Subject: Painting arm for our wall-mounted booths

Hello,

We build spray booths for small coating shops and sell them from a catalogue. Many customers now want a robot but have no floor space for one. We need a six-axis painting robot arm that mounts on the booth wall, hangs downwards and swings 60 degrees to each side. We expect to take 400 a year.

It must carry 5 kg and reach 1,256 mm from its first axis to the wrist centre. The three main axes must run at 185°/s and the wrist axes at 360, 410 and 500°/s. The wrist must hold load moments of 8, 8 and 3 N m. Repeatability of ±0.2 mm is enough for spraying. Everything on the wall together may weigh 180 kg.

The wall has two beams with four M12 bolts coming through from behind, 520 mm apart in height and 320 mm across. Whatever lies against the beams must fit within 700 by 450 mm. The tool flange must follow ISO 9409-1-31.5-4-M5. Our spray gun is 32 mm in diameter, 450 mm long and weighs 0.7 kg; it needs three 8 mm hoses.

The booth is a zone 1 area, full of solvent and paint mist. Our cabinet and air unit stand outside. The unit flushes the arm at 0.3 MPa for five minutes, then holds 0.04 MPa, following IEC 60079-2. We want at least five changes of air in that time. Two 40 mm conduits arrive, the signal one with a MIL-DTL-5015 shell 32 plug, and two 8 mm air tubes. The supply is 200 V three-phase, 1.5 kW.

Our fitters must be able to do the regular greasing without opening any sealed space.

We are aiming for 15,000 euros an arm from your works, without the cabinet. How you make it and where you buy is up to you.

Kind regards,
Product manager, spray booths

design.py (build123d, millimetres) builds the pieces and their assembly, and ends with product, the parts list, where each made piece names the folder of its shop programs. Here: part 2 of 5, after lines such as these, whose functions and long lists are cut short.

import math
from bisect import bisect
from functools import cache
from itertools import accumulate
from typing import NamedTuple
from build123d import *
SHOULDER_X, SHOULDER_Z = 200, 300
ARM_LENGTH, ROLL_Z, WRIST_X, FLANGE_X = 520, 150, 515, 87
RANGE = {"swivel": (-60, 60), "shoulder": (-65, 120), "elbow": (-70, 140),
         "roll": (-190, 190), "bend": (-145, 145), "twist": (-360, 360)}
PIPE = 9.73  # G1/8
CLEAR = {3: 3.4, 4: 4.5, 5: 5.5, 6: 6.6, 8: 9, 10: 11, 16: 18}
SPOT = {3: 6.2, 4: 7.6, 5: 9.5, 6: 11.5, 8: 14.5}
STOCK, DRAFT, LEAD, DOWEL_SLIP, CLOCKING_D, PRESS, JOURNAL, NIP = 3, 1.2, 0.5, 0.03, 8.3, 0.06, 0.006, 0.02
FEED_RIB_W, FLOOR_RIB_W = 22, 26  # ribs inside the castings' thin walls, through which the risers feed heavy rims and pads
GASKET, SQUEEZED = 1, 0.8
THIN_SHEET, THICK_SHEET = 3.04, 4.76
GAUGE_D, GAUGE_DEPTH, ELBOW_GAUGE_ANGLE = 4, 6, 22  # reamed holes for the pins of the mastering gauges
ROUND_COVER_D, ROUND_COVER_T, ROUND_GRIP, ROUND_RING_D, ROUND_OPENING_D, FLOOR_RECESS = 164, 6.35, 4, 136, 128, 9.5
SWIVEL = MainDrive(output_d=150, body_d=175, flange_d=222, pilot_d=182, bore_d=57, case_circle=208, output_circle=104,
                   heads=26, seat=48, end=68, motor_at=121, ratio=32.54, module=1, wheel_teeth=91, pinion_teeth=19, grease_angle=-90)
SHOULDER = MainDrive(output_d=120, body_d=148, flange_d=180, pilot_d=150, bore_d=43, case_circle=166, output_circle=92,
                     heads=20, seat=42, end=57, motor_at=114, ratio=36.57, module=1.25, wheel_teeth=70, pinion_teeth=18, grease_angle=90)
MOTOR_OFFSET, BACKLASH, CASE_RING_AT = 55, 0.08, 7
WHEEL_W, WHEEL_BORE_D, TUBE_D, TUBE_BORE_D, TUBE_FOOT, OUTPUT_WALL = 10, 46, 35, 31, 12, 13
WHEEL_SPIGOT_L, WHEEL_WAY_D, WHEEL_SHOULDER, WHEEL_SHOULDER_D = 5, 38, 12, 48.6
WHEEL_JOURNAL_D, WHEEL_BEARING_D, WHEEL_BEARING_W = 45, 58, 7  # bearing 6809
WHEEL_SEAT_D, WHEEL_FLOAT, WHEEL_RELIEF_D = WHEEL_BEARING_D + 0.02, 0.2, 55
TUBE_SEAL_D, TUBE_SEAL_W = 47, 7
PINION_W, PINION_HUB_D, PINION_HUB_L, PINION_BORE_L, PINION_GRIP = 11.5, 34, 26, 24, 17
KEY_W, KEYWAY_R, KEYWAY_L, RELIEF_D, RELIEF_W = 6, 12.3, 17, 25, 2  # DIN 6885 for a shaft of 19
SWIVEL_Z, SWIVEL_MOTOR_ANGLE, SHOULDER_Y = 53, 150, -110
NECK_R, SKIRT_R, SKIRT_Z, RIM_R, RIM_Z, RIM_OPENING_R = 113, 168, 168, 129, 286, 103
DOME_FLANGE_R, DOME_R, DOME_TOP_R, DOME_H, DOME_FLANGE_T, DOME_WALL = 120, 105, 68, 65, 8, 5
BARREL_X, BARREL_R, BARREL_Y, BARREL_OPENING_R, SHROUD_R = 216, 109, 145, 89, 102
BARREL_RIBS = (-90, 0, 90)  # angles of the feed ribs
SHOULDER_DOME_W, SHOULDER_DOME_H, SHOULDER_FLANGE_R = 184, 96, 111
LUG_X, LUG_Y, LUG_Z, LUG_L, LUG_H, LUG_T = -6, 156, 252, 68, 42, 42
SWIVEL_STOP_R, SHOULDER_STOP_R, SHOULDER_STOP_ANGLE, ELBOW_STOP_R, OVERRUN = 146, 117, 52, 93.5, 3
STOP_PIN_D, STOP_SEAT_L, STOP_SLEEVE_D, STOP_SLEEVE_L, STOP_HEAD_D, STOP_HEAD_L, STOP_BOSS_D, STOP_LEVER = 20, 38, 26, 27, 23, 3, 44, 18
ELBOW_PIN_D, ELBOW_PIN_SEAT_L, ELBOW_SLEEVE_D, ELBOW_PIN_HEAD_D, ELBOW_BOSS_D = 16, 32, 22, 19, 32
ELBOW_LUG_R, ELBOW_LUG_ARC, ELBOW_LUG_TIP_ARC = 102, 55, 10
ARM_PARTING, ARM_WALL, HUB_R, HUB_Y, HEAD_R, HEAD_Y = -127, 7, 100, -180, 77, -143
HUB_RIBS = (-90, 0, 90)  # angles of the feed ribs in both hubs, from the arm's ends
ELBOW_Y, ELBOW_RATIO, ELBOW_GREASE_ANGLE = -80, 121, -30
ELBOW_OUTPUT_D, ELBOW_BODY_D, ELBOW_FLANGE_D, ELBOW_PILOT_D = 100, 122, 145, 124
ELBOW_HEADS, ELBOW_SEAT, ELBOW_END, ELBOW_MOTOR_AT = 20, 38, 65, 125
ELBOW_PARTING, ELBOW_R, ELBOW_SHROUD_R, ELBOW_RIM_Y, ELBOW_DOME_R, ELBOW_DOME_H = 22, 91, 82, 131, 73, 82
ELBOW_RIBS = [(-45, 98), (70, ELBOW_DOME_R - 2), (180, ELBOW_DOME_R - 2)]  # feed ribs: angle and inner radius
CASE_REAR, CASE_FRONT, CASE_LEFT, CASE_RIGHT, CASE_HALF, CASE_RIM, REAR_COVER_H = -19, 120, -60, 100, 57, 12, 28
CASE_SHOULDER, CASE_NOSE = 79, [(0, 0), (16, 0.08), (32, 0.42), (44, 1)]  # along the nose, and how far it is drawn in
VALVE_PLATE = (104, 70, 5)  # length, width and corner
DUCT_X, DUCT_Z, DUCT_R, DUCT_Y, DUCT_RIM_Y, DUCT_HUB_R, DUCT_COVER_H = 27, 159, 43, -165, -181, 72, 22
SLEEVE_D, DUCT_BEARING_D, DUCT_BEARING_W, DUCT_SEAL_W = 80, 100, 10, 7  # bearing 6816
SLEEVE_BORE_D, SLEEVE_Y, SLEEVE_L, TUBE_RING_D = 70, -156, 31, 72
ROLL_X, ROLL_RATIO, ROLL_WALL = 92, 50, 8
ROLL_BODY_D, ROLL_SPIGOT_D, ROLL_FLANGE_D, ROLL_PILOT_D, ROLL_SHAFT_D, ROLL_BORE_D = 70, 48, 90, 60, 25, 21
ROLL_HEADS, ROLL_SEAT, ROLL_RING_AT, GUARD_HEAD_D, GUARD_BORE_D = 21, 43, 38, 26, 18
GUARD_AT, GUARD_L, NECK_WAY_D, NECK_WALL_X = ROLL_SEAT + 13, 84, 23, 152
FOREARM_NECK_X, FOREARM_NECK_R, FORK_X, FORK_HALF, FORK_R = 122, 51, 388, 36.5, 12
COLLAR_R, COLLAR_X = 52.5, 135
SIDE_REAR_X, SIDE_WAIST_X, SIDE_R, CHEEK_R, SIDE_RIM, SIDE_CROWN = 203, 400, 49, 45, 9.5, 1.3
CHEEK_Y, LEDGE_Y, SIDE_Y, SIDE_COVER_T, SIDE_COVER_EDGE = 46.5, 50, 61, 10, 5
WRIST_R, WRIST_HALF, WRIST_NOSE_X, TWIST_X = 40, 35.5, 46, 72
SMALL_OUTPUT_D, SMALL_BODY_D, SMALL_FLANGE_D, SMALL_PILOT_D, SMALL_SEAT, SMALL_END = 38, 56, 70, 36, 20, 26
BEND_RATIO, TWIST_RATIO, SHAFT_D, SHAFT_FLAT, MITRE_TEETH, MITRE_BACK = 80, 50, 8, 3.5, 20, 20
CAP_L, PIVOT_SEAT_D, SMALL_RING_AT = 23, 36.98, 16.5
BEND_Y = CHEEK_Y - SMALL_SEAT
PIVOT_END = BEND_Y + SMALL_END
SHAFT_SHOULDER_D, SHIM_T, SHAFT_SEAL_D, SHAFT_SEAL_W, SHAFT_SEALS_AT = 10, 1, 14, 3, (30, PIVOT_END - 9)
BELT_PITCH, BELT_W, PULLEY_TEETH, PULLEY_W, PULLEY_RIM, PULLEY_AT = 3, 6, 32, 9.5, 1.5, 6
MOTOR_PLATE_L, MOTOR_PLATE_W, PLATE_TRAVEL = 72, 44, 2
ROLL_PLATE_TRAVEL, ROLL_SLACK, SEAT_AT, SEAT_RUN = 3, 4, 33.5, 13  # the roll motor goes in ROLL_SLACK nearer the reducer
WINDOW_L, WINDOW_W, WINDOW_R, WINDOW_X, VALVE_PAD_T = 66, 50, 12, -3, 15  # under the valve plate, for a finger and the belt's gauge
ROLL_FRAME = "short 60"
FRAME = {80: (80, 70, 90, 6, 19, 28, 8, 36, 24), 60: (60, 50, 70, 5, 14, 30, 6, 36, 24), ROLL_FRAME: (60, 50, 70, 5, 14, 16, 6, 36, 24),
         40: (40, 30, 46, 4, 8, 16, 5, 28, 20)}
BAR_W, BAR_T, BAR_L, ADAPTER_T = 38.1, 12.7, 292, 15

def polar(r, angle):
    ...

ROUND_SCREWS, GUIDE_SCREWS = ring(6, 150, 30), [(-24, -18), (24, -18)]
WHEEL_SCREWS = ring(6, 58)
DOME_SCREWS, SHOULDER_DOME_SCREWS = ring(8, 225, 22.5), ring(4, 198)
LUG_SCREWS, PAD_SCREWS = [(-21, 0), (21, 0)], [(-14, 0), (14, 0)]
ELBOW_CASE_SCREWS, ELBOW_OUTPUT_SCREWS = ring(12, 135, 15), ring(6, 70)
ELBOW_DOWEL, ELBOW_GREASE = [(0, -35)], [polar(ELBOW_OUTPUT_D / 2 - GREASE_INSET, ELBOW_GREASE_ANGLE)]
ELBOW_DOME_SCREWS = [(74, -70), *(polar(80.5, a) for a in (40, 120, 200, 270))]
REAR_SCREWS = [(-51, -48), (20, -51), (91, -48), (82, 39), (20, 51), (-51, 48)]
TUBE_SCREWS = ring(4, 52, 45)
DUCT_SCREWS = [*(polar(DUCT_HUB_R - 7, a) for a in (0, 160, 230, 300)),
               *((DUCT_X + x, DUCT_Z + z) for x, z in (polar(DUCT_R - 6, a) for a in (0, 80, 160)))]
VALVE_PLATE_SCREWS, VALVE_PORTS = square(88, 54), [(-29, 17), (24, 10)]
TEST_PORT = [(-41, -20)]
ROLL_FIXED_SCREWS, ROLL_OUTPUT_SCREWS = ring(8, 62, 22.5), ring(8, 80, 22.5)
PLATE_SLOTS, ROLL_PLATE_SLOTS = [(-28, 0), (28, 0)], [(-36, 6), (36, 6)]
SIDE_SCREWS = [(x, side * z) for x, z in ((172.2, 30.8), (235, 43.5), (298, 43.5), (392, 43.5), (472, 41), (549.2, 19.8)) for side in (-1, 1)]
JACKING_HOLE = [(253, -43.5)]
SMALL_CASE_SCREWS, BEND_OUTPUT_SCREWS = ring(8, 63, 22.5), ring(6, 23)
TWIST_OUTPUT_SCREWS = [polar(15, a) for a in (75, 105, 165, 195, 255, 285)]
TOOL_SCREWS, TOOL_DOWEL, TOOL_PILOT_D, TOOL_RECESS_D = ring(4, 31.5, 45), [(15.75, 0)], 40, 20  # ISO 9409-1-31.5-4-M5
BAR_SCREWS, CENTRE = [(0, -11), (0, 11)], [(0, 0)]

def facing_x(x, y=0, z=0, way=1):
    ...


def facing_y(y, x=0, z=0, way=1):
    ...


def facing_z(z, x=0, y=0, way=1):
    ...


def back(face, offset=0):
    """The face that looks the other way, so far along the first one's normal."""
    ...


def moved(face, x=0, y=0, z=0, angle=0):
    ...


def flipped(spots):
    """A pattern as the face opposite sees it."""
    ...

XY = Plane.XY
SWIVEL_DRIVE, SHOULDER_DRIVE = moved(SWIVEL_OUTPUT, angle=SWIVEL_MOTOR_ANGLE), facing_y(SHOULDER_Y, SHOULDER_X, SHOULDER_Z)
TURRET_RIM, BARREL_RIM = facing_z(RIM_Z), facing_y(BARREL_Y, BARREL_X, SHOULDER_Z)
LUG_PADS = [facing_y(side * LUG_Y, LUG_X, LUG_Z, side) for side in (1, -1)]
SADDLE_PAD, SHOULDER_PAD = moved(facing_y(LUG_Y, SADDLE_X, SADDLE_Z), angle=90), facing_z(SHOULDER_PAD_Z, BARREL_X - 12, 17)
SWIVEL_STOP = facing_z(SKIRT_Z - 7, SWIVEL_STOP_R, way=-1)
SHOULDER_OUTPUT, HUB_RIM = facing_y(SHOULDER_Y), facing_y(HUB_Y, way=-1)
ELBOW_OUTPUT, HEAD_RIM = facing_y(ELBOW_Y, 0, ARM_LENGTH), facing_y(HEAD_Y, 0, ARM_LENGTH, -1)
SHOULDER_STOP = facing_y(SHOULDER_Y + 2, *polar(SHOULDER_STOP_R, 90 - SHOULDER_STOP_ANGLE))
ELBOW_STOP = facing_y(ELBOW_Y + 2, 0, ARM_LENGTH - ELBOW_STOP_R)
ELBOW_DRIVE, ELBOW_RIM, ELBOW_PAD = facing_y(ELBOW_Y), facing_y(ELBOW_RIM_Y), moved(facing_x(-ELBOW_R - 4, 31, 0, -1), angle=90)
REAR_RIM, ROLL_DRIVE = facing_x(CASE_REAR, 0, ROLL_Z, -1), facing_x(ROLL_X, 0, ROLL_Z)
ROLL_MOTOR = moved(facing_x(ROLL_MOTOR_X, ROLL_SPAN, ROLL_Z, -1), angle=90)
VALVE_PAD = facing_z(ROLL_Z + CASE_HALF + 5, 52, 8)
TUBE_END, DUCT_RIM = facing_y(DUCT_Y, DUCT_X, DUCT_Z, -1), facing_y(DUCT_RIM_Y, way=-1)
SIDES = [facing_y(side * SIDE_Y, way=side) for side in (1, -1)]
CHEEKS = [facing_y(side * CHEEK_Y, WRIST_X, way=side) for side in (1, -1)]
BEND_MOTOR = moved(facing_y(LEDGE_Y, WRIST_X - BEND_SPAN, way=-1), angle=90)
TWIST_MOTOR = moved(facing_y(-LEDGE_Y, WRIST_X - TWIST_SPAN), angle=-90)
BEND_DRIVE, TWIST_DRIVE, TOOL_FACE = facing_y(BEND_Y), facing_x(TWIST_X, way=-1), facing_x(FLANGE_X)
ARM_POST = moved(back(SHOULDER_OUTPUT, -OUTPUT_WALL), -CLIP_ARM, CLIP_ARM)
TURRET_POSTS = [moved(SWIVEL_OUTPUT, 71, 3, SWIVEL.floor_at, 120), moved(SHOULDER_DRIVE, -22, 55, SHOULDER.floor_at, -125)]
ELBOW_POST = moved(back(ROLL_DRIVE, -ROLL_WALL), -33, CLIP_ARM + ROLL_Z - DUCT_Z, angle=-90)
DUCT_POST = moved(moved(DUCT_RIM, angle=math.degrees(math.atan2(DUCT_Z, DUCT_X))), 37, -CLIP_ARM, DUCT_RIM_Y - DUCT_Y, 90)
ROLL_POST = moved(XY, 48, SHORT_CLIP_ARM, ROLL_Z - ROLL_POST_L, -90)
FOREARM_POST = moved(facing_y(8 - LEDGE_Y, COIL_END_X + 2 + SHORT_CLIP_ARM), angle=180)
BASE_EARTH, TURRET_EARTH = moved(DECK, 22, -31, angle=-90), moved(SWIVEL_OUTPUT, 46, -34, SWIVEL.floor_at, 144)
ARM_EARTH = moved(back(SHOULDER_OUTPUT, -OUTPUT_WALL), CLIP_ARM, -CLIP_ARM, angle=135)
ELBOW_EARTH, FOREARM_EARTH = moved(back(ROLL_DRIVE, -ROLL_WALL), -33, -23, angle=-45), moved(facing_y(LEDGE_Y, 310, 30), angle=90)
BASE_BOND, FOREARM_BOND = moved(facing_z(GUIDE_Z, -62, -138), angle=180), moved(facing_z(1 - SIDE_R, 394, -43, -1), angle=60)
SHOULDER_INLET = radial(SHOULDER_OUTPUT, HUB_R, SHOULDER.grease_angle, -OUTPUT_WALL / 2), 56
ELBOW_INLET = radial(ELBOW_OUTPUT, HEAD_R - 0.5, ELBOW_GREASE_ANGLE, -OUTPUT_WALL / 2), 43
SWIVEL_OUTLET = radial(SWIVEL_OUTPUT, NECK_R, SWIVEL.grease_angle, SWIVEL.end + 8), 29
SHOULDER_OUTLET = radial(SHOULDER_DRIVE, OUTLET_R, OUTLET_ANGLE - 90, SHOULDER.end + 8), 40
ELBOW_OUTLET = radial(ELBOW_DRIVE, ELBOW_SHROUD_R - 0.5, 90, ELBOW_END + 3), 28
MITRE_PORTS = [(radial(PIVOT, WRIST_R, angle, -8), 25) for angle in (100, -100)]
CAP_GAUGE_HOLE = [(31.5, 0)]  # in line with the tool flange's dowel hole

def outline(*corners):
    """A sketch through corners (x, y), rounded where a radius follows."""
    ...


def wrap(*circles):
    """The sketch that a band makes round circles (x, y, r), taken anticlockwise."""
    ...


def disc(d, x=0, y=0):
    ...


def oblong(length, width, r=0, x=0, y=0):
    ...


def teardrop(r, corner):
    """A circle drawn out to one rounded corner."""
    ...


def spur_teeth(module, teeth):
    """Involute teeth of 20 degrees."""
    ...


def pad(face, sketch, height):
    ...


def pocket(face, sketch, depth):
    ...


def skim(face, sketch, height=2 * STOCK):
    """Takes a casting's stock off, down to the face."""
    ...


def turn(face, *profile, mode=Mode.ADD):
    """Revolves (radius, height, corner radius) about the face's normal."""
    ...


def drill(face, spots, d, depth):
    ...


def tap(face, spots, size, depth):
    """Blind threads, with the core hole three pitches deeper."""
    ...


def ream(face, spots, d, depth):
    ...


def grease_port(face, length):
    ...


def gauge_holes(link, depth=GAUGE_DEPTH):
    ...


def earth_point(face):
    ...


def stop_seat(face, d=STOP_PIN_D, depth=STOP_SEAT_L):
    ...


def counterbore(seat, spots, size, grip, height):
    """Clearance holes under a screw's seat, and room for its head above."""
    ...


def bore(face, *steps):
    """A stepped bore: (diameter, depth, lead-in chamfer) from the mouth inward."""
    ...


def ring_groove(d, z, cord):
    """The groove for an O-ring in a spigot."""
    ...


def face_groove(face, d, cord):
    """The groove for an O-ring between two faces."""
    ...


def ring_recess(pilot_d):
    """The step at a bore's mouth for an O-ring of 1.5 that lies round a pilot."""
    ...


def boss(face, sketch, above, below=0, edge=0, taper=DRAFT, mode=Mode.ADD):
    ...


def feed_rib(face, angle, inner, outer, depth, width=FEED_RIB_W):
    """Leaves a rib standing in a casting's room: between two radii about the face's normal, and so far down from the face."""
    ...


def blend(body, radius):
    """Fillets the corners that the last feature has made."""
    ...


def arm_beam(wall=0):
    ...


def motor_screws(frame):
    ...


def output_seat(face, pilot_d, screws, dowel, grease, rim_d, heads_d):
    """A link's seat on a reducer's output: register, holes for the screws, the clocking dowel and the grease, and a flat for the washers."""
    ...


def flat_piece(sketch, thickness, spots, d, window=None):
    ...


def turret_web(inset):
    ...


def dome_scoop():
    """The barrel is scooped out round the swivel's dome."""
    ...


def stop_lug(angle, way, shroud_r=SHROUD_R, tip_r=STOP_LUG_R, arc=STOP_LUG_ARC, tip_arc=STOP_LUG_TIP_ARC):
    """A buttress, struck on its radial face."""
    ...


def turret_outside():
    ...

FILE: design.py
@cache
def turret_rooms():
    """Motor rooms, gear chambers and the cable way between them"""
    floor, barrel = SWIVEL_Z + SWIVEL.floor_at + 1, facing_y(0, BARREL_X, SHOULDER_Z)
    with BuildPart() as rooms:
        turn(barrel, (0, SHOULDER_Y + SHOULDER.floor_at + 1), (76, SHOULDER_Y + SHOULDER.floor_at + 1, 5), (80, -8, 4), (BARREL_R - 8, -7, 6),
             (BARREL_R - 9.5, BARREL_Y - 28, 4), (BARREL_OPENING_R, BARREL_Y - 20, 4), (BARREL_OPENING_R, BARREL_Y + STOCK), (0, BARREL_Y + STOCK))
        pocket(facing_z(450), disc(2 * DOME_FLANGE_R + 20), 450 - RIM_Z + 24)
        pocket(SHOULDER_PAD, oblong(50, 24, 6), 20)
        turn(XY, (0, floor), (NECK_R - 8, floor, 5), (NECK_R - 8, SKIRT_Z + 3, 4), (SKIRT_R - 7, SKIRT_Z + 7, 4), (SKIRT_R - 7, SKIRT_Z + 21, 40),
             (RIM_R - 1, RIM_Z - 21, 5), (RIM_OPENING_R, RIM_Z - 19, 4), (RIM_OPENING_R, RIM_Z + STOCK), (0, RIM_Z + STOCK))
        boss(facing_y(-10, way=-1), turret_web(9), 0, 105, edge=4)
        for angle in BARREL_RIBS:  # from the dome's rim to the ring round the reducer
            feed_rib(BARREL_RIM, angle, BARREL_OPENING_R + 1, BARREL_R, BARREL_Y)
            feed_rib(barrel.offset(2), angle, 70, BARREL_R, 30)
        for angle in BARREL_RIBS[::2]:  # and on along the floor to the hub
            feed_rib(SHOULDER_DRIVE.offset(SHOULDER.collar_at + 1), angle, TUBE_SEAL_D / 2, SHROUD_R - 12, 15, FLOOR_RIB_W)
        pocket(SWIVEL_STOP, disc(STOP_BOSS_D - 4), STOP_SEAT_L + 6)
        pocket(TURRET_RIM, disc(16, *DOME_SCREWS[0]), 22)
        pocket(SWIVEL_DRIVE.offset(SWIVEL.floor_at + 15), oblong(30, 60, 4, NECK_R - 12), 20)
        for drive, size, rim in ((SWIVEL_DRIVE, SWIVEL, TURRET_RIM), (SHOULDER_DRIVE, SHOULDER, BARREL_RIM)):
            motor, r = moved(drive, MOTOR_OFFSET, 0, size.motor_at + STOCK), size.pilot_d / 2 - 4
            pocket(motor, oblong(80, 80, 8.5), size.motor_at - size.bulkhead_at)
            for x, y in motor_screws(80)[::3]:  # the rim is notched for the drill and the key
                pad(motor.offset(30), disc(32, x, y), (rim.origin - motor.origin).dot(motor.z_dir) + STOCK - 30)
            turn(motor, (0, -50), (21, -50), (21, -22, 3), (31, -12, 4), (31, 2), (0, 2))
            turn(drive, (0, size.seat - STOCK - 2), (r, size.seat - STOCK - 2), (r - 1, size.bulkhead_at - 2, 3), (0, size.bulkhead_at - 2))
            pocket(drive.offset(size.collar_at + 1), disc(WHEEL_BEARING_D + 12), size.collar_at - size.bearing_at + 3)  # for the bearing and the seals
        pocket(TURRET_EARTH, disc(14), 15.5)
        pad(TURRET_RIM.offset(STOCK), dome_scoop(), 90)
        pad(SHOULDER_DRIVE, disc(SHOULDER.flange_d - 2), SHOULDER.seat - STOCK)
    return rooms.part


def motor_seat(face, frame):
    size, pilot, _, screw = FRAME[frame][:4]
    skim(face, oblong(size + 4, size + 4, 10), 4)
    bore(face, ring_recess(pilot), (pilot, 5, 0.3))
    tap(face, motor_screws(frame), screw, 2 * screw + 2)


def make_turret():
    with BuildPart() as turret:
        add(turret_outside())
        add(turret_rooms(), mode=Mode.SUBTRACT)
        skim(TURRET_RIM, disc(2 * DOME_FLANGE_R + 2))
        tap(TURRET_RIM, DOME_SCREWS, 6, 13)
        skim(BARREL_RIM, disc(2 * BARREL_R))
        tap(BARREL_RIM, SHOULDER_DOME_SCREWS, 6, 13)
        skim(back(SWIVEL_DRIVE, SWIVEL.seat), disc(2 * NECK_R + 4))
        shroud = back(SHOULDER_DRIVE, 4)
        skim(shroud, disc(2 * SHROUD_R))
        bore(shroud, (SHOULDER.flange_d + 4, SHOULDER.seat - 4))
        for drive, size in ((SWIVEL_DRIVE, SWIVEL), (SHOULDER_DRIVE, SHOULDER)):
            bore(back(drive, size.seat), (size.pilot_d, size.end - size.seat + 1, 1))
            tap(back(drive, size.seat), size.case_screws, 8, 15)
            motor_seat(moved(drive, MOTOR_OFFSET, 0, size.motor_at), 80)
            hub = back(drive, size.bearing_at)
            skim(hub, disc(WHEEL_BEARING_D + 14), 2)
            bore(hub, (WHEEL_SEAT_D, WHEEL_BEARING_W + WHEEL_FLOAT, 1), (WHEEL_RELIEF_D, WHEEL_BEARING_W + 1),
                 (TUBE_SEAL_D, size.seals_at + TUBE_SEAL_W - size.bearing_at, LEAD), (TUBE_D + 2, size.collar_at + 4 - size.bearing_at))
        for post in TURRET_POSTS:
            skim(post, disc(SPOT[5]), 2)
            tap(post, CENTRE, 5, 7.5)
        earth_point(TURRET_EARTH)
        for face in LUG_PADS:
            skim(face, oblong(LUG_L + 6, LUG_T + 6))
            tap(face, LUG_SCREWS, 8, 14)
        for face in (SADDLE_PAD, SHOULDER_PAD):
            skim(face, oblong(56, 44))
            tap(face, PAD_SCREWS, 6, 12)
        stop_seat(SWIVEL_STOP)
        grease_port(*SWIVEL_OUTLET)
        grease_port(*SHOULDER_OUTLET)
        gauge_holes("turret")
    return turret.part


def make_lifting_block():
    top = facing_z(LUG_H)
    with BuildPart() as block:
        pad(facing_y(LUG_T / 2, way=-1), outline((-LUG_L / 2, 0), (LUG_L / 2, 0), (LUG_L / 2, LUG_H, 5), (-LUG_L / 2, LUG_H, 5)), LUG_T)
        drill(facing_y(-LUG_T / 2, way=-1), [(0, LUG_H / 2)], 17, LUG_T)
        counterbore(top.offset(23 - LUG_H), LUG_SCREWS, 8, 23, LUG_H)
    return block.part


def blend_foot(cover, z, radius=3):
    """Fillets the corner in which a dome rises from its flange."""
    top = cover.faces().filter_by(XY).filter_by_position(Axis.Z, z - 0.01, z + 0.01).sort_by(SortBy.AREA)[-1]
    fillet(top.inner_wires()[0].edges(), radius)


def faced_cover(casting, spots, size, grip, height):
    """A cast cover with its rim faced and its screw seats cut."""
    with BuildPart() as cover:
        add(casting)
        skim(back(XY), oblong(600, 600))
        counterbore(facing_z(grip), spots, size, grip, height)
    return cover.part


@cache
def swivel_dome_casting():
    """A blunt cone, with one lobe over the motor and a smaller one over the harness."""
    lobes = [(polar(MOTOR_OFFSET, SWIVEL_MOTOR_ANGLE), 46, DOME_H - 2), (polar(66, 62), 34, DOME_H - 11)]
    with BuildPart() as dome:
        boss(facing_z(-2), disc(2 * DOME_FLANGE_R), DOME_FLANGE_T + 3.6, edge=2, taper=3)
        for wall, mode in ((0, Mode.ADD), (DOME_WALL, Mode.SUBTRACT)):
            turn(XY, (0, -2), (DOME_R + 1 - wall, -2), (DOME_R - 2 - wall, 30 - wall / 2, 14 - wall),
                 (DOME_TOP_R - wall / 3, DOME_H - wall, 9 - wall), (0, DOME_H - wall), mode=mode)
            for spot, r, height in lobes:
                turn(moved(XY, *spot), (0, 12), (r - wall, 12), (r - 6 - wall, height - wall, 9 - wall), (0, height - wall), mode=mode)
        blend_foot(dome, DOME_FLANGE_T + 1.6)
    return dome.part


def make_swivel_dome():
    return faced_cover(swivel_dome_casting(), DOME_SCREWS, 6, DOME_FLANGE_T, 6)


def make_swivel_gasket():
    return flat_piece(disc(2 * DOME_FLANGE_R), GASKET, DOME_SCREWS, CLEAR[6], disc(2 * RIM_OPENING_R))


@cache
def shoulder_dome_casting():
    with BuildPart() as dome:
        boss(facing_z(-2), disc(2 * SHOULDER_FLANGE_R), DOME_FLANGE_T + 3.6, edge=2, taper=3)
        for wall, mode in ((0, Mode.ADD), (DOME_WALL, Mode.SUBTRACT)):
            width = SHOULDER_DOME_W - 2 * wall
            boss(facing_z(-2), oblong(width, width, 66 - wall), SHOULDER_DOME_H + 2 - wall, edge=28 - wall, taper=3, mode=mode)
        blend_foot(dome, DOME_FLANGE_T + 1.6)
    return dome.part


def make_shoulder_dome():
    return faced_cover(shoulder_dome_casting(), SHOULDER_DOME_SCREWS, 6, DOME_FLANGE_T, 6)


def make_shoulder_gasket():
    return flat_piece(disc(2 * BARREL_R - 6), GASKET, SHOULDER_DOME_SCREWS, CLEAR[6], disc(2 * BARREL_OPENING_R + 2))


# ---- Lower arm
@cache
def lower_arm_outside():
    with BuildPart() as arm:
        add(arm_beam())
        for z, r, inner, outer, edge in ((0, HUB_R, SHOULDER_Y, HUB_Y, 18), (ARM_LENGTH, HEAD_R, ELBOW_Y, HEAD_Y, 3)):
            turn(moved(facing_y(0, 0, z), angle=90 if z == 0 else -90), (0, outer - STOCK), (r - 1.5, outer - STOCK, edge), (r, ARM_PARTING),
                 (r - 1.2, inner + 2 + STOCK), (0, inner + 2 + STOCK))
        boss(ELBOW_STOP.offset(-14), disc(ELBOW_BOSS_D + 8), 14 + STOCK, taper=5)
        rise = SHOULDER_STOP.origin.Y - ARM_PARTING  # of the ear that carries the stop pin
        ear = moved(SHOULDER_STOP, z=-rise, angle=SHOULDER_STOP_ANGLE - 90)
        boss(ear, wrap((-32, 0, STOP_BOSS_D / 2 + 6), (0, 0, STOP_BOSS_D / 2)), rise + STOCK, STOP_SEAT_L + 7 - rise)
    return arm.part


@cache
def lower_arm_rooms():
    """The cable way from the shoulder's axis to the elbow's"""
    with BuildPart() as rooms:
        add(arm_beam(ARM_WALL))
        for z, r, inner, outer, mouth, rim in ((0, HUB_R, SHOULDER_Y, HUB_Y, ROUND_OPENING_D / 2, 17), (ARM_LENGTH, HEAD_R, ELBOW_Y, HEAD_Y, 47, 21)):
            floor = inner - OUTPUT_WALL - 2
            pocket(facing_y(inner, 0, z), disc(2 * mouth + 8), inner - floor)
            pocket(facing_y(outer, 0, z, -1), disc(2 * mouth + 20), rim)
            hub = moved(facing_y(0, 0, z), angle=90 if z == 0 else -90)
            turn(hub, (0, outer - STOCK), (mouth, outer - STOCK), (mouth, outer + rim, 3),
                 (r - 9, outer + rim, 7), (r - 9, floor + 5, 5), (mouth + 6, floor + 5, 3), (mouth - 1, floor), (0, floor))
            for angle in HUB_RIBS:  # from the wall on the reducer to the rim
                feed_rib(hub.offset(inner), angle, mouth + 4, r, inner - outer)
        pocket(ELBOW_STOP, disc(ELBOW_BOSS_D), ELBOW_Y - HEAD_Y)  # a pillar leads the stop pin's load into both walls
        pocket(SHOULDER_STOP, disc(STOP_BOSS_D - 4), STOP_SEAT_L + 6)
        for face, length in (SHOULDER_INLET, ELBOW_INLET):  # ribs for the grease galleries
            pocket(face, oblong(18, 19, 4), length - 13)
    return rooms.part


def make_lower_arm():
    with BuildPart() as arm:
        add(lower_arm_outside())
        add(lower_arm_rooms(), mode=Mode.SUBTRACT)
        output_seat(SHOULDER_OUTPUT, SHOULDER.output_d, SHOULDER.output_screws, SHOULDER.dowel, SHOULDER.grease,
                    2 * (SHOULDER_STOP_R + STOP_BOSS_D), 114)
        bore(SHOULDER_OUTPUT, (SHOULDER.way_d, OUTPUT_WALL))
        tap(ARM_POST, CENTRE, 5, 7.5)
        tap(ARM_EARTH, CENTRE, 5, 8.5)
        output_seat(ELBOW_OUTPUT, ELBOW_OUTPUT_D, ELBOW_OUTPUT_SCREWS, ELBOW_DOWEL, ELBOW_GREASE, 2 * HEAD_R, 91)
        stop_seat(SHOULDER_STOP)
        stop_seat(ELBOW_STOP, ELBOW_PIN_D, ELBOW_PIN_SEAT_L)
        skim(HUB_RIM, disc(2 * HUB_R))
        tap(HUB_RIM, ROUND_SCREWS, 5, 10)
        skim(HEAD_RIM, disc(2 * HEAD_R))
        bore(HEAD_RIM, (DUCT_BEARING_D - JOURNAL, DUCT_SEAL_W + DUCT_BEARING_W, 1))
        grease_port(*SHOULDER_INLET)
        grease_port(*ELBOW_INLET)
        gauge_holes("lower arm")
    return arm.part


# ---- Elbow housing
def case_plan(inset=0):
    """The roll drive's case as its cover sees it."""
    left, right, half = CASE_LEFT + inset, CASE_RIGHT - inset, CASE_HALF - inset
    small = 14 if inset < 5 else 11
    return outline((left, -half, small), (right, -half, 45 - inset), (right, half, small), (left, half, small))


def case_section(wall=0, drawn_in=0):
    """The case round the roll drive, drafted both ways from the parting."""
    left, right, top = CASE_LEFT + wall, CASE_RIGHT - wall - 32 * drawn_in, CASE_HALF - wall
    corner = 16 - wall + 16 * drawn_in
    return outline((left, -top, corner), (ELBOW_PARTING, -top - 1.7, 200), (right, -top, corner), (right, top, 45 - wall - 9 * drawn_in),
                   (ELBOW_PARTING, top + 1.7, 200), (left, top, corner))


def case_room():
    with BuildPart() as room:
        pad(facing_x(CASE_REAR + 15, 0, ROLL_Z), case_section(6), ROLL_X - ROLL_WALL - CASE_REAR - 16)
        fillet(room.faces().sort_by(Axis.X)[-1].edges(), 4)
    return room.part


def elbow_lugs():
    """The buttresses that meet the elbow's stop pin; the rear one runs under the rear cover into the neck"""
    spare = OVERRUN + math.degrees(math.asin(ELBOW_SLEEVE_D / 2 / ELBOW_STOP_R))
    front, rear, root = -90 - RANGE["elbow"][0] + spare, -90 - RANGE["elbow"][1] - spare, ELBOW_SHROUD_R - 6
    x, z = polar(ELBOW_LUG_R, rear)
    return [stop_lug(front, 1, ELBOW_SHROUD_R, ELBOW_LUG_R, ELBOW_LUG_ARC, ELBOW_LUG_TIP_ARC),
            outline(polar(root, rear), (x, z, 3), (0, z), (0, root))]


def roll_plate_seats(r=10):
    return [wrap(*((math.copysign(SEAT_AT, x), y + run, r) for run in (-SEAT_RUN, SEAT_RUN))) for x, y in ROLL_PLATE_SLOTS]


def belt_window():
    return oblong(WINDOW_L, WINDOW_W, WINDOW_R, WINDOW_X)


@cache
def elbow_housing_outside():
    parting = facing_y(ELBOW_PARTING)
    with BuildPart() as housing:
        boss(parting, teardrop(ELBOW_R, 24), ELBOW_RIM_Y + STOCK - ELBOW_PARTING)
        boss(parting, teardrop(ELBOW_R, 24), 0, 12, edge=8)
        boss(parting, disc(2 * ELBOW_SHROUD_R), 0, ELBOW_PARTING - ELBOW_Y - 1)
        blend(housing, 3)
        pad(facing_x(CASE_REAR - STOCK, 0, ROLL_Z), case_section(), CASE_SHOULDER - CASE_REAR + STOCK)
        loft([facing_x(CASE_SHOULDER + x, 0, ROLL_Z) * case_section(0, drawn_in) for x, drawn_in in CASE_NOSE])
        boss(parting, oblong(104, 80, 14, 35, -72), CASE_RIGHT - ELBOW_PARTING - 3, ELBOW_PARTING - CASE_LEFT - 3, edge=6)
        boss(facing_y(CASE_LEFT + 16, DUCT_X, DUCT_Z, -1), disc(2 * DUCT_R + 3), CASE_LEFT + 16 - DUCT_Y + STOCK, taper=1)
        blend(housing, 6)
        boss(facing_y(ELBOW_PARTING, VALVE_PAD.origin.X, VALVE_PAD.origin.Z - 6), oblong(108, 19, 4), 22, 50)
        boss(parting, oblong(24, 50, 4, -ELBOW_R + 5), 27, 9)
        for lug in elbow_lugs():
            boss(back(parting), lug, ELBOW_PARTING - ELBOW_STOP.origin.Y - STOP_LEVER)
    return housing.part


@cache
def elbow_housing_rooms():
    """Rooms of the elbow's and the roll's drives, and the cable way from the duct"""
    rim, bulkhead = ELBOW_RIM_Y, ELBOW_Y + ELBOW_END + 14
    with BuildPart() as rooms:
        boss(facing_y(ELBOW_PARTING), teardrop(ELBOW_R - 7, 24), rim - 20 - ELBOW_PARTING, edge=6)
        pad(facing_y(rim - 30), teardrop(ELBOW_DOME_R - 3, 44), 30 + STOCK)
        boss(facing_y(ELBOW_PARTING + 2), disc(2 * ELBOW_SHROUD_R - 16), 0, ELBOW_PARTING + 2 - bulkhead, edge=5)
        pocket(ELBOW_DRIVE.offset(ELBOW_MOTOR_AT + STOCK), oblong(62, 62, 7), 60)
        pocket(ELBOW_PAD, oblong(44, 22, 6), 19)
        for angle, inner in ELBOW_RIBS:  # from the dome's rim to the ring round the reducer
            feed_rib(ELBOW_RIM.offset(-10), angle, inner, inner + 22, rim - 10 - bulkhead)
            feed_rib(facing_y(ELBOW_PARTING - 2), angle, inner - 7, inner + 22, ELBOW_PARTING)
        turn(ELBOW_DRIVE, (0, 0), (70.5, 0), (70.5, ELBOW_SEAT - STOCK), (59, ELBOW_SEAT - STOCK), (58, ELBOW_END + 3, 2), (21, ELBOW_END + 3, 4),
             (21, ELBOW_MOTOR_AT + 5), (0, ELBOW_MOTOR_AT + 5))
        add(case_room())
        pad(REAR_RIM.offset(-20), case_plan(CASE_RIM), 20 + STOCK)
        pad(facing_z(50, 34, 58), oblong(50, 52, 12), 56)
        for x, y in ROLL_PLATE_SLOTS:
            pocket(ROLL_MOTOR.offset(2 - THICK_SHEET), oblong(34, 2 * SEAT_RUN, 5, math.copysign(42, x), y), 25)
        pocket(VALVE_PAD, oblong(100, 64, 6), VALVE_PAD_T)
        turn(TUBE_END, (0, STOCK), (20, STOCK), (20, -15, 3), (DUCT_R - 7, -17, 4), (DUCT_R - 7, DUCT_Y - CASE_LEFT + 14, 4),
             (27, DUCT_Y - CASE_LEFT + 2, 4), (27, DUCT_Y - CASE_LEFT - 14), (0, DUCT_Y - CASE_LEFT - 14))
        turn(ROLL_DRIVE, (0, -12), (20, -12), (20, STOCK), (43, STOCK), (43, CASE_FRONT + STOCK - ROLL_X), (0, CASE_FRONT + STOCK - ROLL_X))
    return rooms.part


def make_elbow_housing():
    with BuildPart() as housing:
        add(elbow_housing_outside())
        add(elbow_housing_rooms(), mode=Mode.SUBTRACT)
        shroud = back(ELBOW_DRIVE, 4)
        skim(shroud, disc(2 * ELBOW_SHROUD_R))
        bore(shroud, (ELBOW_FLANGE_D + 2, ELBOW_SEAT - 4), (ELBOW_PILOT_D, ELBOW_END - 3, LEAD))
        tap(back(ELBOW_DRIVE, ELBOW_SEAT), ELBOW_CASE_SCREWS, 6, 14)
        motor_seat(ELBOW_DRIVE.offset(ELBOW_MOTOR_AT), 60)
        grease_port(*ELBOW_OUTLET)
        gauge_holes("elbow")
        skim(ELBOW_RIM, oblong(200, 200))
        tap(ELBOW_RIM, ELBOW_DOME_SCREWS, 6, 13)
        skim(REAR_RIM, oblong(200, 2 * CASE_HALF + 5, 0, 20))
        tap(REAR_RIM, flipped(REAR_SCREWS), 5, 10.5)
        skim(ELBOW_PAD, oblong(56, 70))
        tap(ELBOW_PAD, PAD_SCREWS, 6, 12)
        front = facing_x(CASE_FRONT, 0, ROLL_Z)
        skim(front, oblong(240, 140))
        bore(front, (ROLL_FLANGE_D + 10, 5, LEAD), (ROLL_FLANGE_D + 2, CASE_FRONT - ROLL_X), (ROLL_SPIGOT_D, CASE_FRONT - ROLL_X + 10, LEAD))
        drill(back(ROLL_DRIVE, -ROLL_WALL - 2), ROLL_FIXED_SCREWS, SPOT[5], 2)
        drill(ROLL_DRIVE, ROLL_FIXED_SCREWS, CLEAR[4], ROLL_WALL)
        for face, d in ((ELBOW_POST, SPOT[5]), (ELBOW_EARTH, 20)):
            skim(face, disc(d), 2)
            drill(face, CENTRE, 5, ROLL_WALL)
        for seat in roll_plate_seats():
            skim(ROLL_MOTOR.offset(-THICK_SHEET), seat, 3)
        tap(ROLL_MOTOR.offset(-THICK_SHEET), ROLL_PLATE_SLOTS, 5, 13)
        skim(TUBE_END, disc(2 * DUCT_R + 6))
        tap(TUBE_END, TUBE_SCREWS, 4, 10.5)
        face_groove(TUBE_END, TUBE_RING_D, 2)
        skim(VALVE_PAD, oblong(120, 90))
        tap(VALVE_PAD, VALVE_PLATE_SCREWS, 5, 9)
        pocket(VALVE_PAD, belt_window(), VALVE_PAD_T + 1)
        skim(ROLL_POST, disc(SPOT[6]), 4)
        tap(ROLL_POST, CENTRE, 5, 7.5)
    return housing.part


@cache
def elbow_dome_casting():
    with BuildPart() as dome:
        boss(facing_z(-2), teardrop(ELBOW_R, 22), DOME_FLANGE_T + 3.6, edge=2, taper=3)
        for wall, mode in ((0, Mode.ADD), (DOME_WALL, Mode.SUBTRACT)):
            boss(facing_z(-2), teardrop(ELBOW_DOME_R + 1 - wall, 52 - wall), ELBOW_DOME_H + 2 - wall, edge=20 - wall, taper=7, mode=mode)
        blend_foot(dome, DOME_FLANGE_T + 1.6)
    return dome.part


def make_elbow_dome():
    return faced_cover(elbow_dome_casting(), ELBOW_DOME_SCREWS, 6, DOME_FLANGE_T, 6)


def make_elbow_gasket():
    return flat_piece(teardrop(ELBOW_R - 2.5, 22), GASKET, ELBOW_DOME_SCREWS, CLEAR[6], teardrop(ELBOW_DOME_R - 2, 44))


@cache
def rear_cover_casting():
    with BuildPart() as cover:
        boss(facing_z(-2), case_plan(-2), 9.6, edge=2, taper=3)
        for wall, mode in ((0, Mode.ADD), (4.5, Mode.SUBTRACT)):
            boss(facing_z(-2), oblong(126 - 2 * wall, 84 - 2 * wall, 32 - wall, 32), REAR_COVER_H + 2 - wall, edge=11 - wall, taper=20, mode=mode)
        blend_foot(cover, 7.6)
        boss(facing_z(6), oblong(36, 21, 6, -7, -47.5), 8, edge=1.5, taper=15)
    return cover.part


def make_rear_cover():
    with BuildPart() as cover:
        add(faced_cover(rear_cover_casting(), flipped(REAR_SCREWS), 5, 6, 8))
        drill(facing_z(8), TEST_PORT, 17, 2)
        drill(facing_z(6), TEST_PORT, PIPE, 6)
    return cover.part


def make_rear_gasket():
    return flat_piece(case_plan(), GASKET, flipped(REAR_SCREWS), CLEAR[5], case_plan(CASE_RIM))


def make_valve_plate():
    with BuildPart() as plate:
        add(flat_piece(oblong(*VALVE_PLATE), THICK_SHEET, VALVE_PLATE_SCREWS, CLEAR[5]))
        drill(facing_z(THICK_SHEET), VALVE_PORTS, PIPE, THICK_SHEET)
    return plate.part


def make_valve_gasket():
    return flat_piece(oblong(*VALVE_PLATE), GASKET, VALVE_PLATE_SCREWS, CLEAR[5], belt_window())


def duct_plan(inset=0):
    return wrap((0, 0, DUCT_HUB_R - inset), (DUCT_X, DUCT_Z, DUCT_R + 1 - inset))


@cache
def cable_duct_casting():
    parting, depth = DUCT_RIM.offset(2), DUCT_Y - DUCT_RIM_Y + 2
    with BuildPart() as duct:
        boss(parting, duct_plan(), 0, depth - 2, edge=4, taper=2)
        boss(parting, disc(2 * DUCT_R - 1, DUCT_X, DUCT_Z), 0, depth + 2, taper=2)
        blend(duct, 3)
        boss(parting, disc(2 * DUCT_HUB_R - 1), 0, HEAD_Y - DUCT_RIM_Y + 2, edge=3, taper=2)
        blend(duct, 3)
        boss(parting, duct_plan(12), 0, depth - 8, edge=2, taper=3, mode=Mode.SUBTRACT)
        turn(parting, (0, 0), (DUCT_HUB_R - 15, 0), (DUCT_HUB_R - 17, -22, 6), (35, -23, 3), (34, -45), (0, -45), mode=Mode.SUBTRACT)
        boss(DUCT_POST.offset(-8), disc(16), 10, taper=3)
        boss(parting, disc(40, DUCT_X, DUCT_Z), 0, depth + 4, taper=3, mode=Mode.SUBTRACT)
    return duct.part


def make_cable_duct():
    with BuildPart() as duct:
        add(cable_duct_casting())
        skim(DUCT_RIM, oblong(500, 500))
        tap(DUCT_RIM, DUCT_SCREWS, 4, 8.5)
        skim(back(TUBE_END), disc(2 * DUCT_R + 2))
        counterbore(TUBE_END.offset(7), TUBE_SCREWS, 4, 7, 4)
        hub = facing_y(HEAD_Y - 2)
        skim(hub, disc(2 * DUCT_HUB_R + 4))
        bore(hub, (SLEEVE_D - PRESS, hub.origin.Y - SLEEVE_Y, LEAD))
        skim(DUCT_POST, disc(20), 20)
        tap(DUCT_POST, CENTRE, 5, 7.5)
    return duct.part


@cache
def duct_cover_casting():
    with BuildPart() as cover:
        boss(facing_z(-2), duct_plan(), DUCT_COVER_H + 2, edge=15, taper=4)
        boss(facing_z(-2), duct_plan(12), DUCT_COVER_H - 3, edge=6, taper=4, mode=Mode.SUBTRACT)
    return cover.part


def make_duct_cover():
    return faced_cover(duct_cover_casting(), DUCT_SCREWS, 4, 8, DUCT_COVER_H)


def make_duct_gasket():
    return flat_piece(duct_plan(0.5), GASKET, DUCT_SCREWS, CLEAR[4], duct_plan(12))


# ---- Forearm
def side_plan(inset=0):
    rear, waist = (SIDE_REAR_X, 0, SIDE_R - inset), (SIDE_WAIST_X, 0, SIDE_R - inset)
    return wrap(rear, waist, (WRIST_X, 0, CHEEK_R - inset), waist)


def fork_gap(half):
    return oblong(300, 2 * half, FORK_R, FORK_X + 150 + FORK_HALF - half)


@cache
def forearm_outside():
    with BuildPart() as forearm:
        boss(Plane.XZ, side_plan(-SIDE_CROWN), SIDE_Y + STOCK, SIDE_Y + STOCK)
        turn(facing_x(0), (0, FOREARM_NECK_X - STOCK), (COLLAR_R, FOREARM_NECK_X - STOCK), (COLLAR_R, COLLAR_X),
             (FOREARM_NECK_R, COLLAR_X + 1.5), (FOREARM_NECK_R, 160, 200), (SIDE_R - 1, SIDE_REAR_X), (0, SIDE_REAR_X))
        blend(forearm, 10)
    return forearm.part


@cache
def forearm_rooms():
    """The fork's gap, the belt rooms and the motor room"""
    with BuildPart() as rooms:
        pad(facing_z(-60), fork_gap(FORK_HALF - 2), 120)
        boss(Plane.XZ, oblong(FORK_X - 176, 2 * SIDE_R - 11, 20, (FORK_X + 162) / 2), LEDGE_Y - 9, LEDGE_Y - 9, edge=5)
        pad(facing_y(0), oblong(204, 44, 6, 276), LEDGE_Y + 4)
        pad(facing_y(0, way=-1), oblong(132, 44, 6, 311), LEDGE_Y + 4)
        turn(facing_x(0), (0, FOREARM_NECK_X - STOCK), (42, FOREARM_NECK_X - STOCK), (42, 132), (10, 132), (10, NECK_WALL_X),
             (36, NECK_WALL_X, 5), (36, 185), (0, 185))
        for side in SIDES:
            pad(side.offset(LEDGE_Y + 2 - SIDE_Y), side_plan(SIDE_RIM + 2), SIDE_Y - LEDGE_Y - 2 + STOCK)
        for cheek in CHEEKS:
            pad(cheek.offset(2), cheek_plan(2), 8)
    return rooms.part


def cheek_plan(inset=0):
    return wrap((SIDE_WAIST_X + 30 - WRIST_X, 0, CHEEK_R - SIDE_RIM - inset), (0, 0, CHEEK_R - SIDE_RIM - inset))


def make_forearm():
    with BuildPart() as forearm:
        add(forearm_outside())
        add(forearm_rooms(), mode=Mode.SUBTRACT)
        pocket(facing_z(60), fork_gap(FORK_HALF), 120)
        for side, cheek in zip(SIDES, CHEEKS):
            skim(side, side_plan(-4))
            pocket(side, side_plan(SIDE_RIM), SIDE_Y - LEDGE_Y)
            skim(cheek, cheek_plan(), LEDGE_Y - CHEEK_Y)
            tap(side, SIDE_SCREWS, 4, 10.5)
            bore(cheek, (SMALL_BODY_D, 12, LEAD))
            tap(cheek, SMALL_CASE_SCREWS, 3, 7)
        for motor in (BEND_MOTOR, TWIST_MOTOR):
            drill(back(motor), PLATE_SLOTS, 5, 12)
        drill(FOREARM_EARTH, CENTRE, 5, 12)
        earth_point(FOREARM_BOND)
        skim(FOREARM_POST, disc(SPOT[6]), 2)
        drill(FOREARM_POST, CENTRE, 5, 12)
        gauge_holes("forearm")
        neck, seat = facing_x(FOREARM_NECK_X, way=-1), ROLL_X + ROLL_SEAT - FOREARM_NECK_X
        skim(neck, disc(2 * COLLAR_R + 4))
        bore(neck, (ROLL_FLANGE_D + 0.2, seat, 1), (ROLL_PILOT_D, seat + 6, LEAD), (GUARD_HEAD_D, seat + 13, LEAD), (NECK_WAY_D, seat + 20))
        tap(neck.offset(-seat), ROLL_OUTPUT_SCREWS, 4, 9.5)
    return forearm.part

def make_side_cover():
    with BuildPart() as cover:
        pad(XY, side_plan(), SIDE_COVER_T)
        fillet(cover.faces().sort_by(Axis.Z)[-1].edges(), SIDE_COVER_EDGE)
        pocket(back(XY), side_plan(SIDE_RIM + 2.5), SIDE_COVER_T - 3)
        counterbore(facing_z(6), SIDE_SCREWS, 4, 6, 5)
        drill(facing_z(SIDE_COVER_T), JACKING_HOLE, 4, SIDE_COVER_T)  # M4, to push the cover off its gasket
    return cover.part


def make_side_gasket():
    return flat_piece(side_plan(), GASKET, SIDE_SCREWS, CLEAR[4], side_plan(SIDE_RIM + 2))


def slotted_plate(sketch, frame, slots, travel):
    """Slides on its slots to tension a belt"""
    with BuildPart() as plate:
        add(flat_piece(sketch, THICK_SHEET, motor_screws(frame), FRAME[frame][3], disc(FRAME[frame][1] + 0.3)))
        for x, y in slots:
            pocket(facing_z(THICK_SHEET), wrap((x, y - travel, CLEAR[5] / 2), (x, y + travel, CLEAR[5] / 2)), THICK_SHEET)
    return plate.part


def make_motor_plate():
    return slotted_plate(oblong(MOTOR_PLATE_L, MOTOR_PLATE_W, 12), 40, PLATE_SLOTS, PLATE_TRAVEL)


def make_roll_motor_plate():
    rounds = [*((x, y, 6.5) for x, y in motor_screws(ROLL_FRAME)),
              *((x, y + way * ROLL_PLATE_TRAVEL, 7) for x, y in ROLL_PLATE_SLOTS for way in (-1, 1))]
    return slotted_plate(wrap(*sorted(rounds, key=lambda c: math.atan2(c[1], c[0]))), ROLL_FRAME, ROLL_PLATE_SLOTS, ROLL_PLATE_TRAVEL)


# ---- Wrist
def make_wrist_body():
    r, nose = SMALL_FLANGE_D / 2, facing_x(WRIST_NOSE_X)
    right, left = facing_y(WRIST_HALF), facing_y(-WRIST_HALF, way=-1)
    with BuildPart() as body:
        pad(back(right), wrap((0, 0, WRIST_R), (WRIST_NOSE_X + 1, 1 - r, 1.5), (WRIST_NOSE_X + 1, r - 1, 1.5)), 2 * WRIST_HALF)
        skim(nose, oblong(90, 90))
        pocket(nose, oblong(90, 90) - disc(SMALL_FLANGE_D), 10)
        bore(right, (SMALL_BODY_D + 10, 5, LEAD), (SMALL_BODY_D + 2, WRIST_HALF - BEND_Y - 1.5), (SMALL_OUTPUT_D, WRIST_HALF - BEND_Y))
        bore(left, (PIVOT_SEAT_D, WRIST_HALF - 22, LEAD), (34, WRIST_HALF + BEND_Y - 6))  # bearing 6805
        drill(BEND_DRIVE, BEND_OUTPUT_SCREWS, CLEAR[4], 6)
        bore(nose, ring_recess(SMALL_PILOT_D), (SMALL_PILOT_D, 4, 0.3), (26, WRIST_NOSE_X - 8))
        tap(nose, SMALL_CASE_SCREWS, 3, 7)
        for port in MITRE_PORTS:
            grease_port(*port)
        gauge_holes("wrist")
    return body.part


# Turned pieces as (radius, height), round the outside from the bottom up, then down the bore
def tube_profile(size):
    foot, r, hole, length = (size.bore_d + PRESS) / 2, TUBE_D / 2, TUBE_BORE_D / 2, size.collar_at + 2
    return [(foot, 0), (foot, TUBE_FOOT - LEAD), (foot - LEAD, TUBE_FOOT), (r, TUBE_FOOT), (r, length - 1.5), (r - 0.6, length),
            (hole + 1, length), (hole, length - 1), (hole, 2), (hole + 2, 0)]


def pinion_profile(size):
    pitch, hub, top = size.module * size.pinion_teeth / 2, PINION_HUB_D / 2, size.pinion_l
    tip, neck, floor = pitch + size.module, pitch - 1.4 * size.module, top - PINION_BORE_L
    return [(tip, 0), (tip, PINION_W), (neck, PINION_W), (neck, top - PINION_HUB_L), (tip, top - PINION_HUB_L), (hub, top - PINION_HUB_L + 8),
            (hub, top - LEAD), (hub - LEAD, top), (10, top), (9.5, top - LEAD), (9.5, floor), (3.3, floor), (3.3, floor - PINION_GRIP),
            (5.5, floor - PINION_GRIP), (5.5, 0)]


def wheel_profile(size):
    tip, hole, way_r = size.module * (size.wheel_teeth + 2) / 2, WHEEL_BORE_D / 2, WHEEL_WAY_D / 2
    journal, top, seat = (WHEEL_JOURNAL_D + JOURNAL) / 2, WHEEL_SHOULDER + WHEEL_BEARING_W, WHEEL_SPIGOT_L + 0.5
    return [(tip, 0), (tip, WHEEL_W), (WHEEL_SHOULDER_D / 2, WHEEL_W), (WHEEL_SHOULDER_D / 2, WHEEL_SHOULDER), (journal, WHEEL_SHOULDER),
            (journal, top - LEAD), (journal - LEAD, top), (way_r, top), (way_r, seat), (hole, seat), (hole, LEAD), (hole + LEAD, 0)]


def pin_profile(d, seat_l, head_d):
    top = STOP_SLEEVE_L + STOP_HEAD_L
    return [(0, -seat_l), (d / 2 - 1, -seat_l), (d / 2 + NIP, 1.5 - seat_l), (d / 2 + NIP, STOP_SLEEVE_L), (head_d / 2, STOP_SLEEVE_L),
            (head_d / 2, top - LEAD), (head_d / 2 - LEAD, top), (0, top)]


CABLE_GUARD = [(GUARD_HEAD_D / 2 - LEAD, 0), ((GUARD_HEAD_D + PRESS) / 2, LEAD), ((GUARD_HEAD_D + PRESS) / 2, 7), (10, 7), (10, GUARD_L - 0.2),
               (9.8, GUARD_L), (9.4, GUARD_L), (GUARD_BORE_D / 2, GUARD_L - 1), (GUARD_BORE_D / 2, 4), (9.6, 1.4), (11, 0)]
DUCT_SLEEVE = [(SLEEVE_D / 2 - LEAD, 0), ((SLEEVE_D + JOURNAL) / 2, 1), ((SLEEVE_D + JOURNAL) / 2, SLEEVE_L - 1), (SLEEVE_D / 2 - LEAD, SLEEVE_L),
               (SLEEVE_BORE_D / 2 + 1.5, SLEEVE_L), (SLEEVE_BORE_D / 2, SLEEVE_L - 1.5), (SLEEVE_BORE_D / 2, 0)]
STOP_PIN, ELBOW_STOP_PIN = pin_profile(STOP_PIN_D, STOP_SEAT_L, STOP_HEAD_D), pin_profile(ELBOW_PIN_D, ELBOW_PIN_SEAT_L, ELBOW_PIN_HEAD_D)
PIVOT_HOUSING = [(12, 21), ((25 + JOURNAL) / 2, 21.5), ((25 + JOURNAL) / 2, FORK_HALF), (SMALL_BODY_D / 2 - LEAD, FORK_HALF),
                 (SMALL_BODY_D / 2 - 0.01, FORK_HALF + LEAD), (SMALL_BODY_D / 2 - 0.01, CHEEK_Y), (SMALL_FLANGE_D / 2, CHEEK_Y),
                 (SMALL_FLANGE_D / 2, PIVOT_END), (8.3, PIVOT_END), (7.995, PIVOT_END - 0.3), (7.995, PIVOT_END - 5),
                 (7.2, PIVOT_END - 5), (SHAFT_SEAL_D / 2, PIVOT_END - 5.7), (SHAFT_SEAL_D / 2, SHAFT_SEALS_AT[1]), (6, SHAFT_SEALS_AT[1]),
                 (6, SHAFT_SEALS_AT[0]), (SHAFT_SEAL_D / 2, SHAFT_SEALS_AT[0]), (SHAFT_SEAL_D / 2, 26.7), (7.2, 26),
                 (7.995, 26), (7.995, 21.3), (8.3, 21)]  # bearings 6805 outside and 688 inside, and a lip seal behind each 688
PIVOT_SHAFT = [(0, 10), (3.5, 10), ((SHAFT_D + JOURNAL) / 2, 10.5), ((SHAFT_D + JOURNAL) / 2, 26), (4.75, 26), (SHAFT_SHOULDER_D / 2, 27),
               (SHAFT_SHOULDER_D / 2, PIVOT_END - 5),
               ((SHAFT_D + JOURNAL) / 2, PIVOT_END - 5), ((SHAFT_D + JOURNAL) / 2, 65.5), (3.5, 66), (0, 66)]
WRIST_CAP = [(SMALL_FLANGE_D / 2, 0), (SMALL_FLANGE_D / 2, CAP_L - LEAD), (SMALL_FLANGE_D / 2 - LEAD, CAP_L), (SMALL_BODY_D / 2 + LEAD, CAP_L),
             (SMALL_BODY_D / 2, CAP_L - LEAD), (SMALL_BODY_D / 2, LEAD), (SMALL_BODY_D / 2 + LEAD, 0)]
TOOL_FLANGE = [(22, -1.5), (22.5, -1), (22.5, 5), (TOOL_PILOT_D / 2 - 0.01, 5), (TOOL_PILOT_D / 2 - 0.01, 14.5), (TOOL_PILOT_D / 2 - LEAD, 15),
               (TOOL_RECESS_D / 2 + LEAD, 15), (TOOL_RECESS_D / 2, 14.5), (TOOL_RECESS_D / 2, 0), (SMALL_OUTPUT_D / 2, 0), (SMALL_OUTPUT_D / 2, -1.5)]
GUN_ADAPTER = [(25, -4), (25, ADAPTER_T - 1), (24, ADAPTER_T), (3.5, ADAPTER_T), (3.5, 0), (TOOL_PILOT_D / 2, 0), (TOOL_PILOT_D / 2, -3.5),
               (TOOL_PILOT_D / 2 + LEAD, -4)]


def revolved(*profile):
    with BuildPart() as piece:
        turn(XY, *profile)
    return piece.part


def make_swivel_cable_tube():
    return revolved(*tube_profile(SWIVEL))


def make_shoulder_cable_tube():
    return revolved(*tube_profile(SHOULDER))


def make_cable_guard():
    return revolved(*CABLE_GUARD)


def make_duct_sleeve():
    return revolved(*DUCT_SLEEVE)


def make_stop_pin():
    return revolved(*STOP_PIN)


def make_elbow_stop_pin():
    return revolved(*ELBOW_STOP_PIN)


def keyed_pinion(size):
    with BuildPart() as pinion:
        turn(XY, *pinion_profile(size))
        pocket(facing_z(PINION_W), disc(40) - spur_teeth(size.module, size.pinion_teeth), PINION_W)
        pocket(facing_z(size.pinion_l), oblong(KEYWAY_R, KEY_W, 0, KEYWAY_R / 2), KEYWAY_L)
        pocket(facing_z(size.pinion_l - KEYWAY_L), disc(RELIEF_D), RELIEF_W)  # the keyway runs out in a groove
    return pinion.part


def make_swivel_pinion():
    return keyed_pinion(SWIVEL)


def make_shoulder_pinion():
    return keyed_pinion(SHOULDER)


def centre_wheel(size):
    with BuildPart() as wheel:
        turn(XY, *wheel_profile(size))
        pocket(facing_z(WHEEL_W), disc(100) - spur_teeth(size.module, size.wheel_teeth), WHEEL_W)
        counterbore(facing_z(WHEEL_W / 2), WHEEL_SCREWS, 4, WHEEL_W / 2, WHEEL_W / 2)
    return wheel.part


def make_swivel_centre_wheel():
    return centre_wheel(SWIVEL)


def make_shoulder_centre_wheel():
    return centre_wheel(SHOULDER)


def make_pivot_housing():
    with BuildPart() as housing:
        turn(XY, *PIVOT_HOUSING)
        ring_groove(SMALL_BODY_D, BEND_Y + SMALL_RING_AT, 1.5)
        drill(facing_z(PIVOT_END), SMALL_CASE_SCREWS, CLEAR[3], PIVOT_END - CHEEK_Y)
    return housing.part


def shaft_flat(z0, z1, at=SHAFT_FLAT):
    pocket(facing_z(z1), oblong(4, 12, 0, at + 2), z1 - z0)


def make_pivot_shaft():
    with BuildPart() as shaft:
        turn(XY, *PIVOT_SHAFT)
        shaft_flat(10, MITRE_BACK)
        shaft_flat(LEDGE_Y + PULLEY_AT, 66)
    return shaft.part


def make_wrist_cap():
    with BuildPart() as cap:
        turn(XY, *WRIST_CAP)
        drill(facing_z(CAP_L), SMALL_CASE_SCREWS, CLEAR[3], CAP_L)
        ream(facing_z(CAP_L), CAP_GAUGE_HOLE, GAUGE_D, GAUGE_DEPTH)
    return cap.part


def make_tool_flange():
    top = facing_z(FLANGE_X - TWIST_X)
    with BuildPart() as flange:
        turn(XY, *TOOL_FLANGE)
        counterbore(facing_z(7), TWIST_OUTPUT_SCREWS, 3, 7, 8)
        drill(top, TOOL_SCREWS, 5, FLANGE_X - TWIST_X)
        ream(top, TOOL_DOWEL, 5, 6)
    return flange.part


def pulley_r(teeth):
    return teeth * BELT_PITCH / (2 * math.pi) - 0.38


def pulley_profile(teeth, bore_d, width):
    r = round(pulley_r(teeth), 2)
    return [(r + 2, 0), (r + 2, PULLEY_RIM), (r, PULLEY_RIM), (r, width), (bore_d / 2 + 0.3, width), (bore_d / 2, width - 0.3),
            (bore_d / 2, 0.3), (bore_d / 2 + 0.3, 0)]
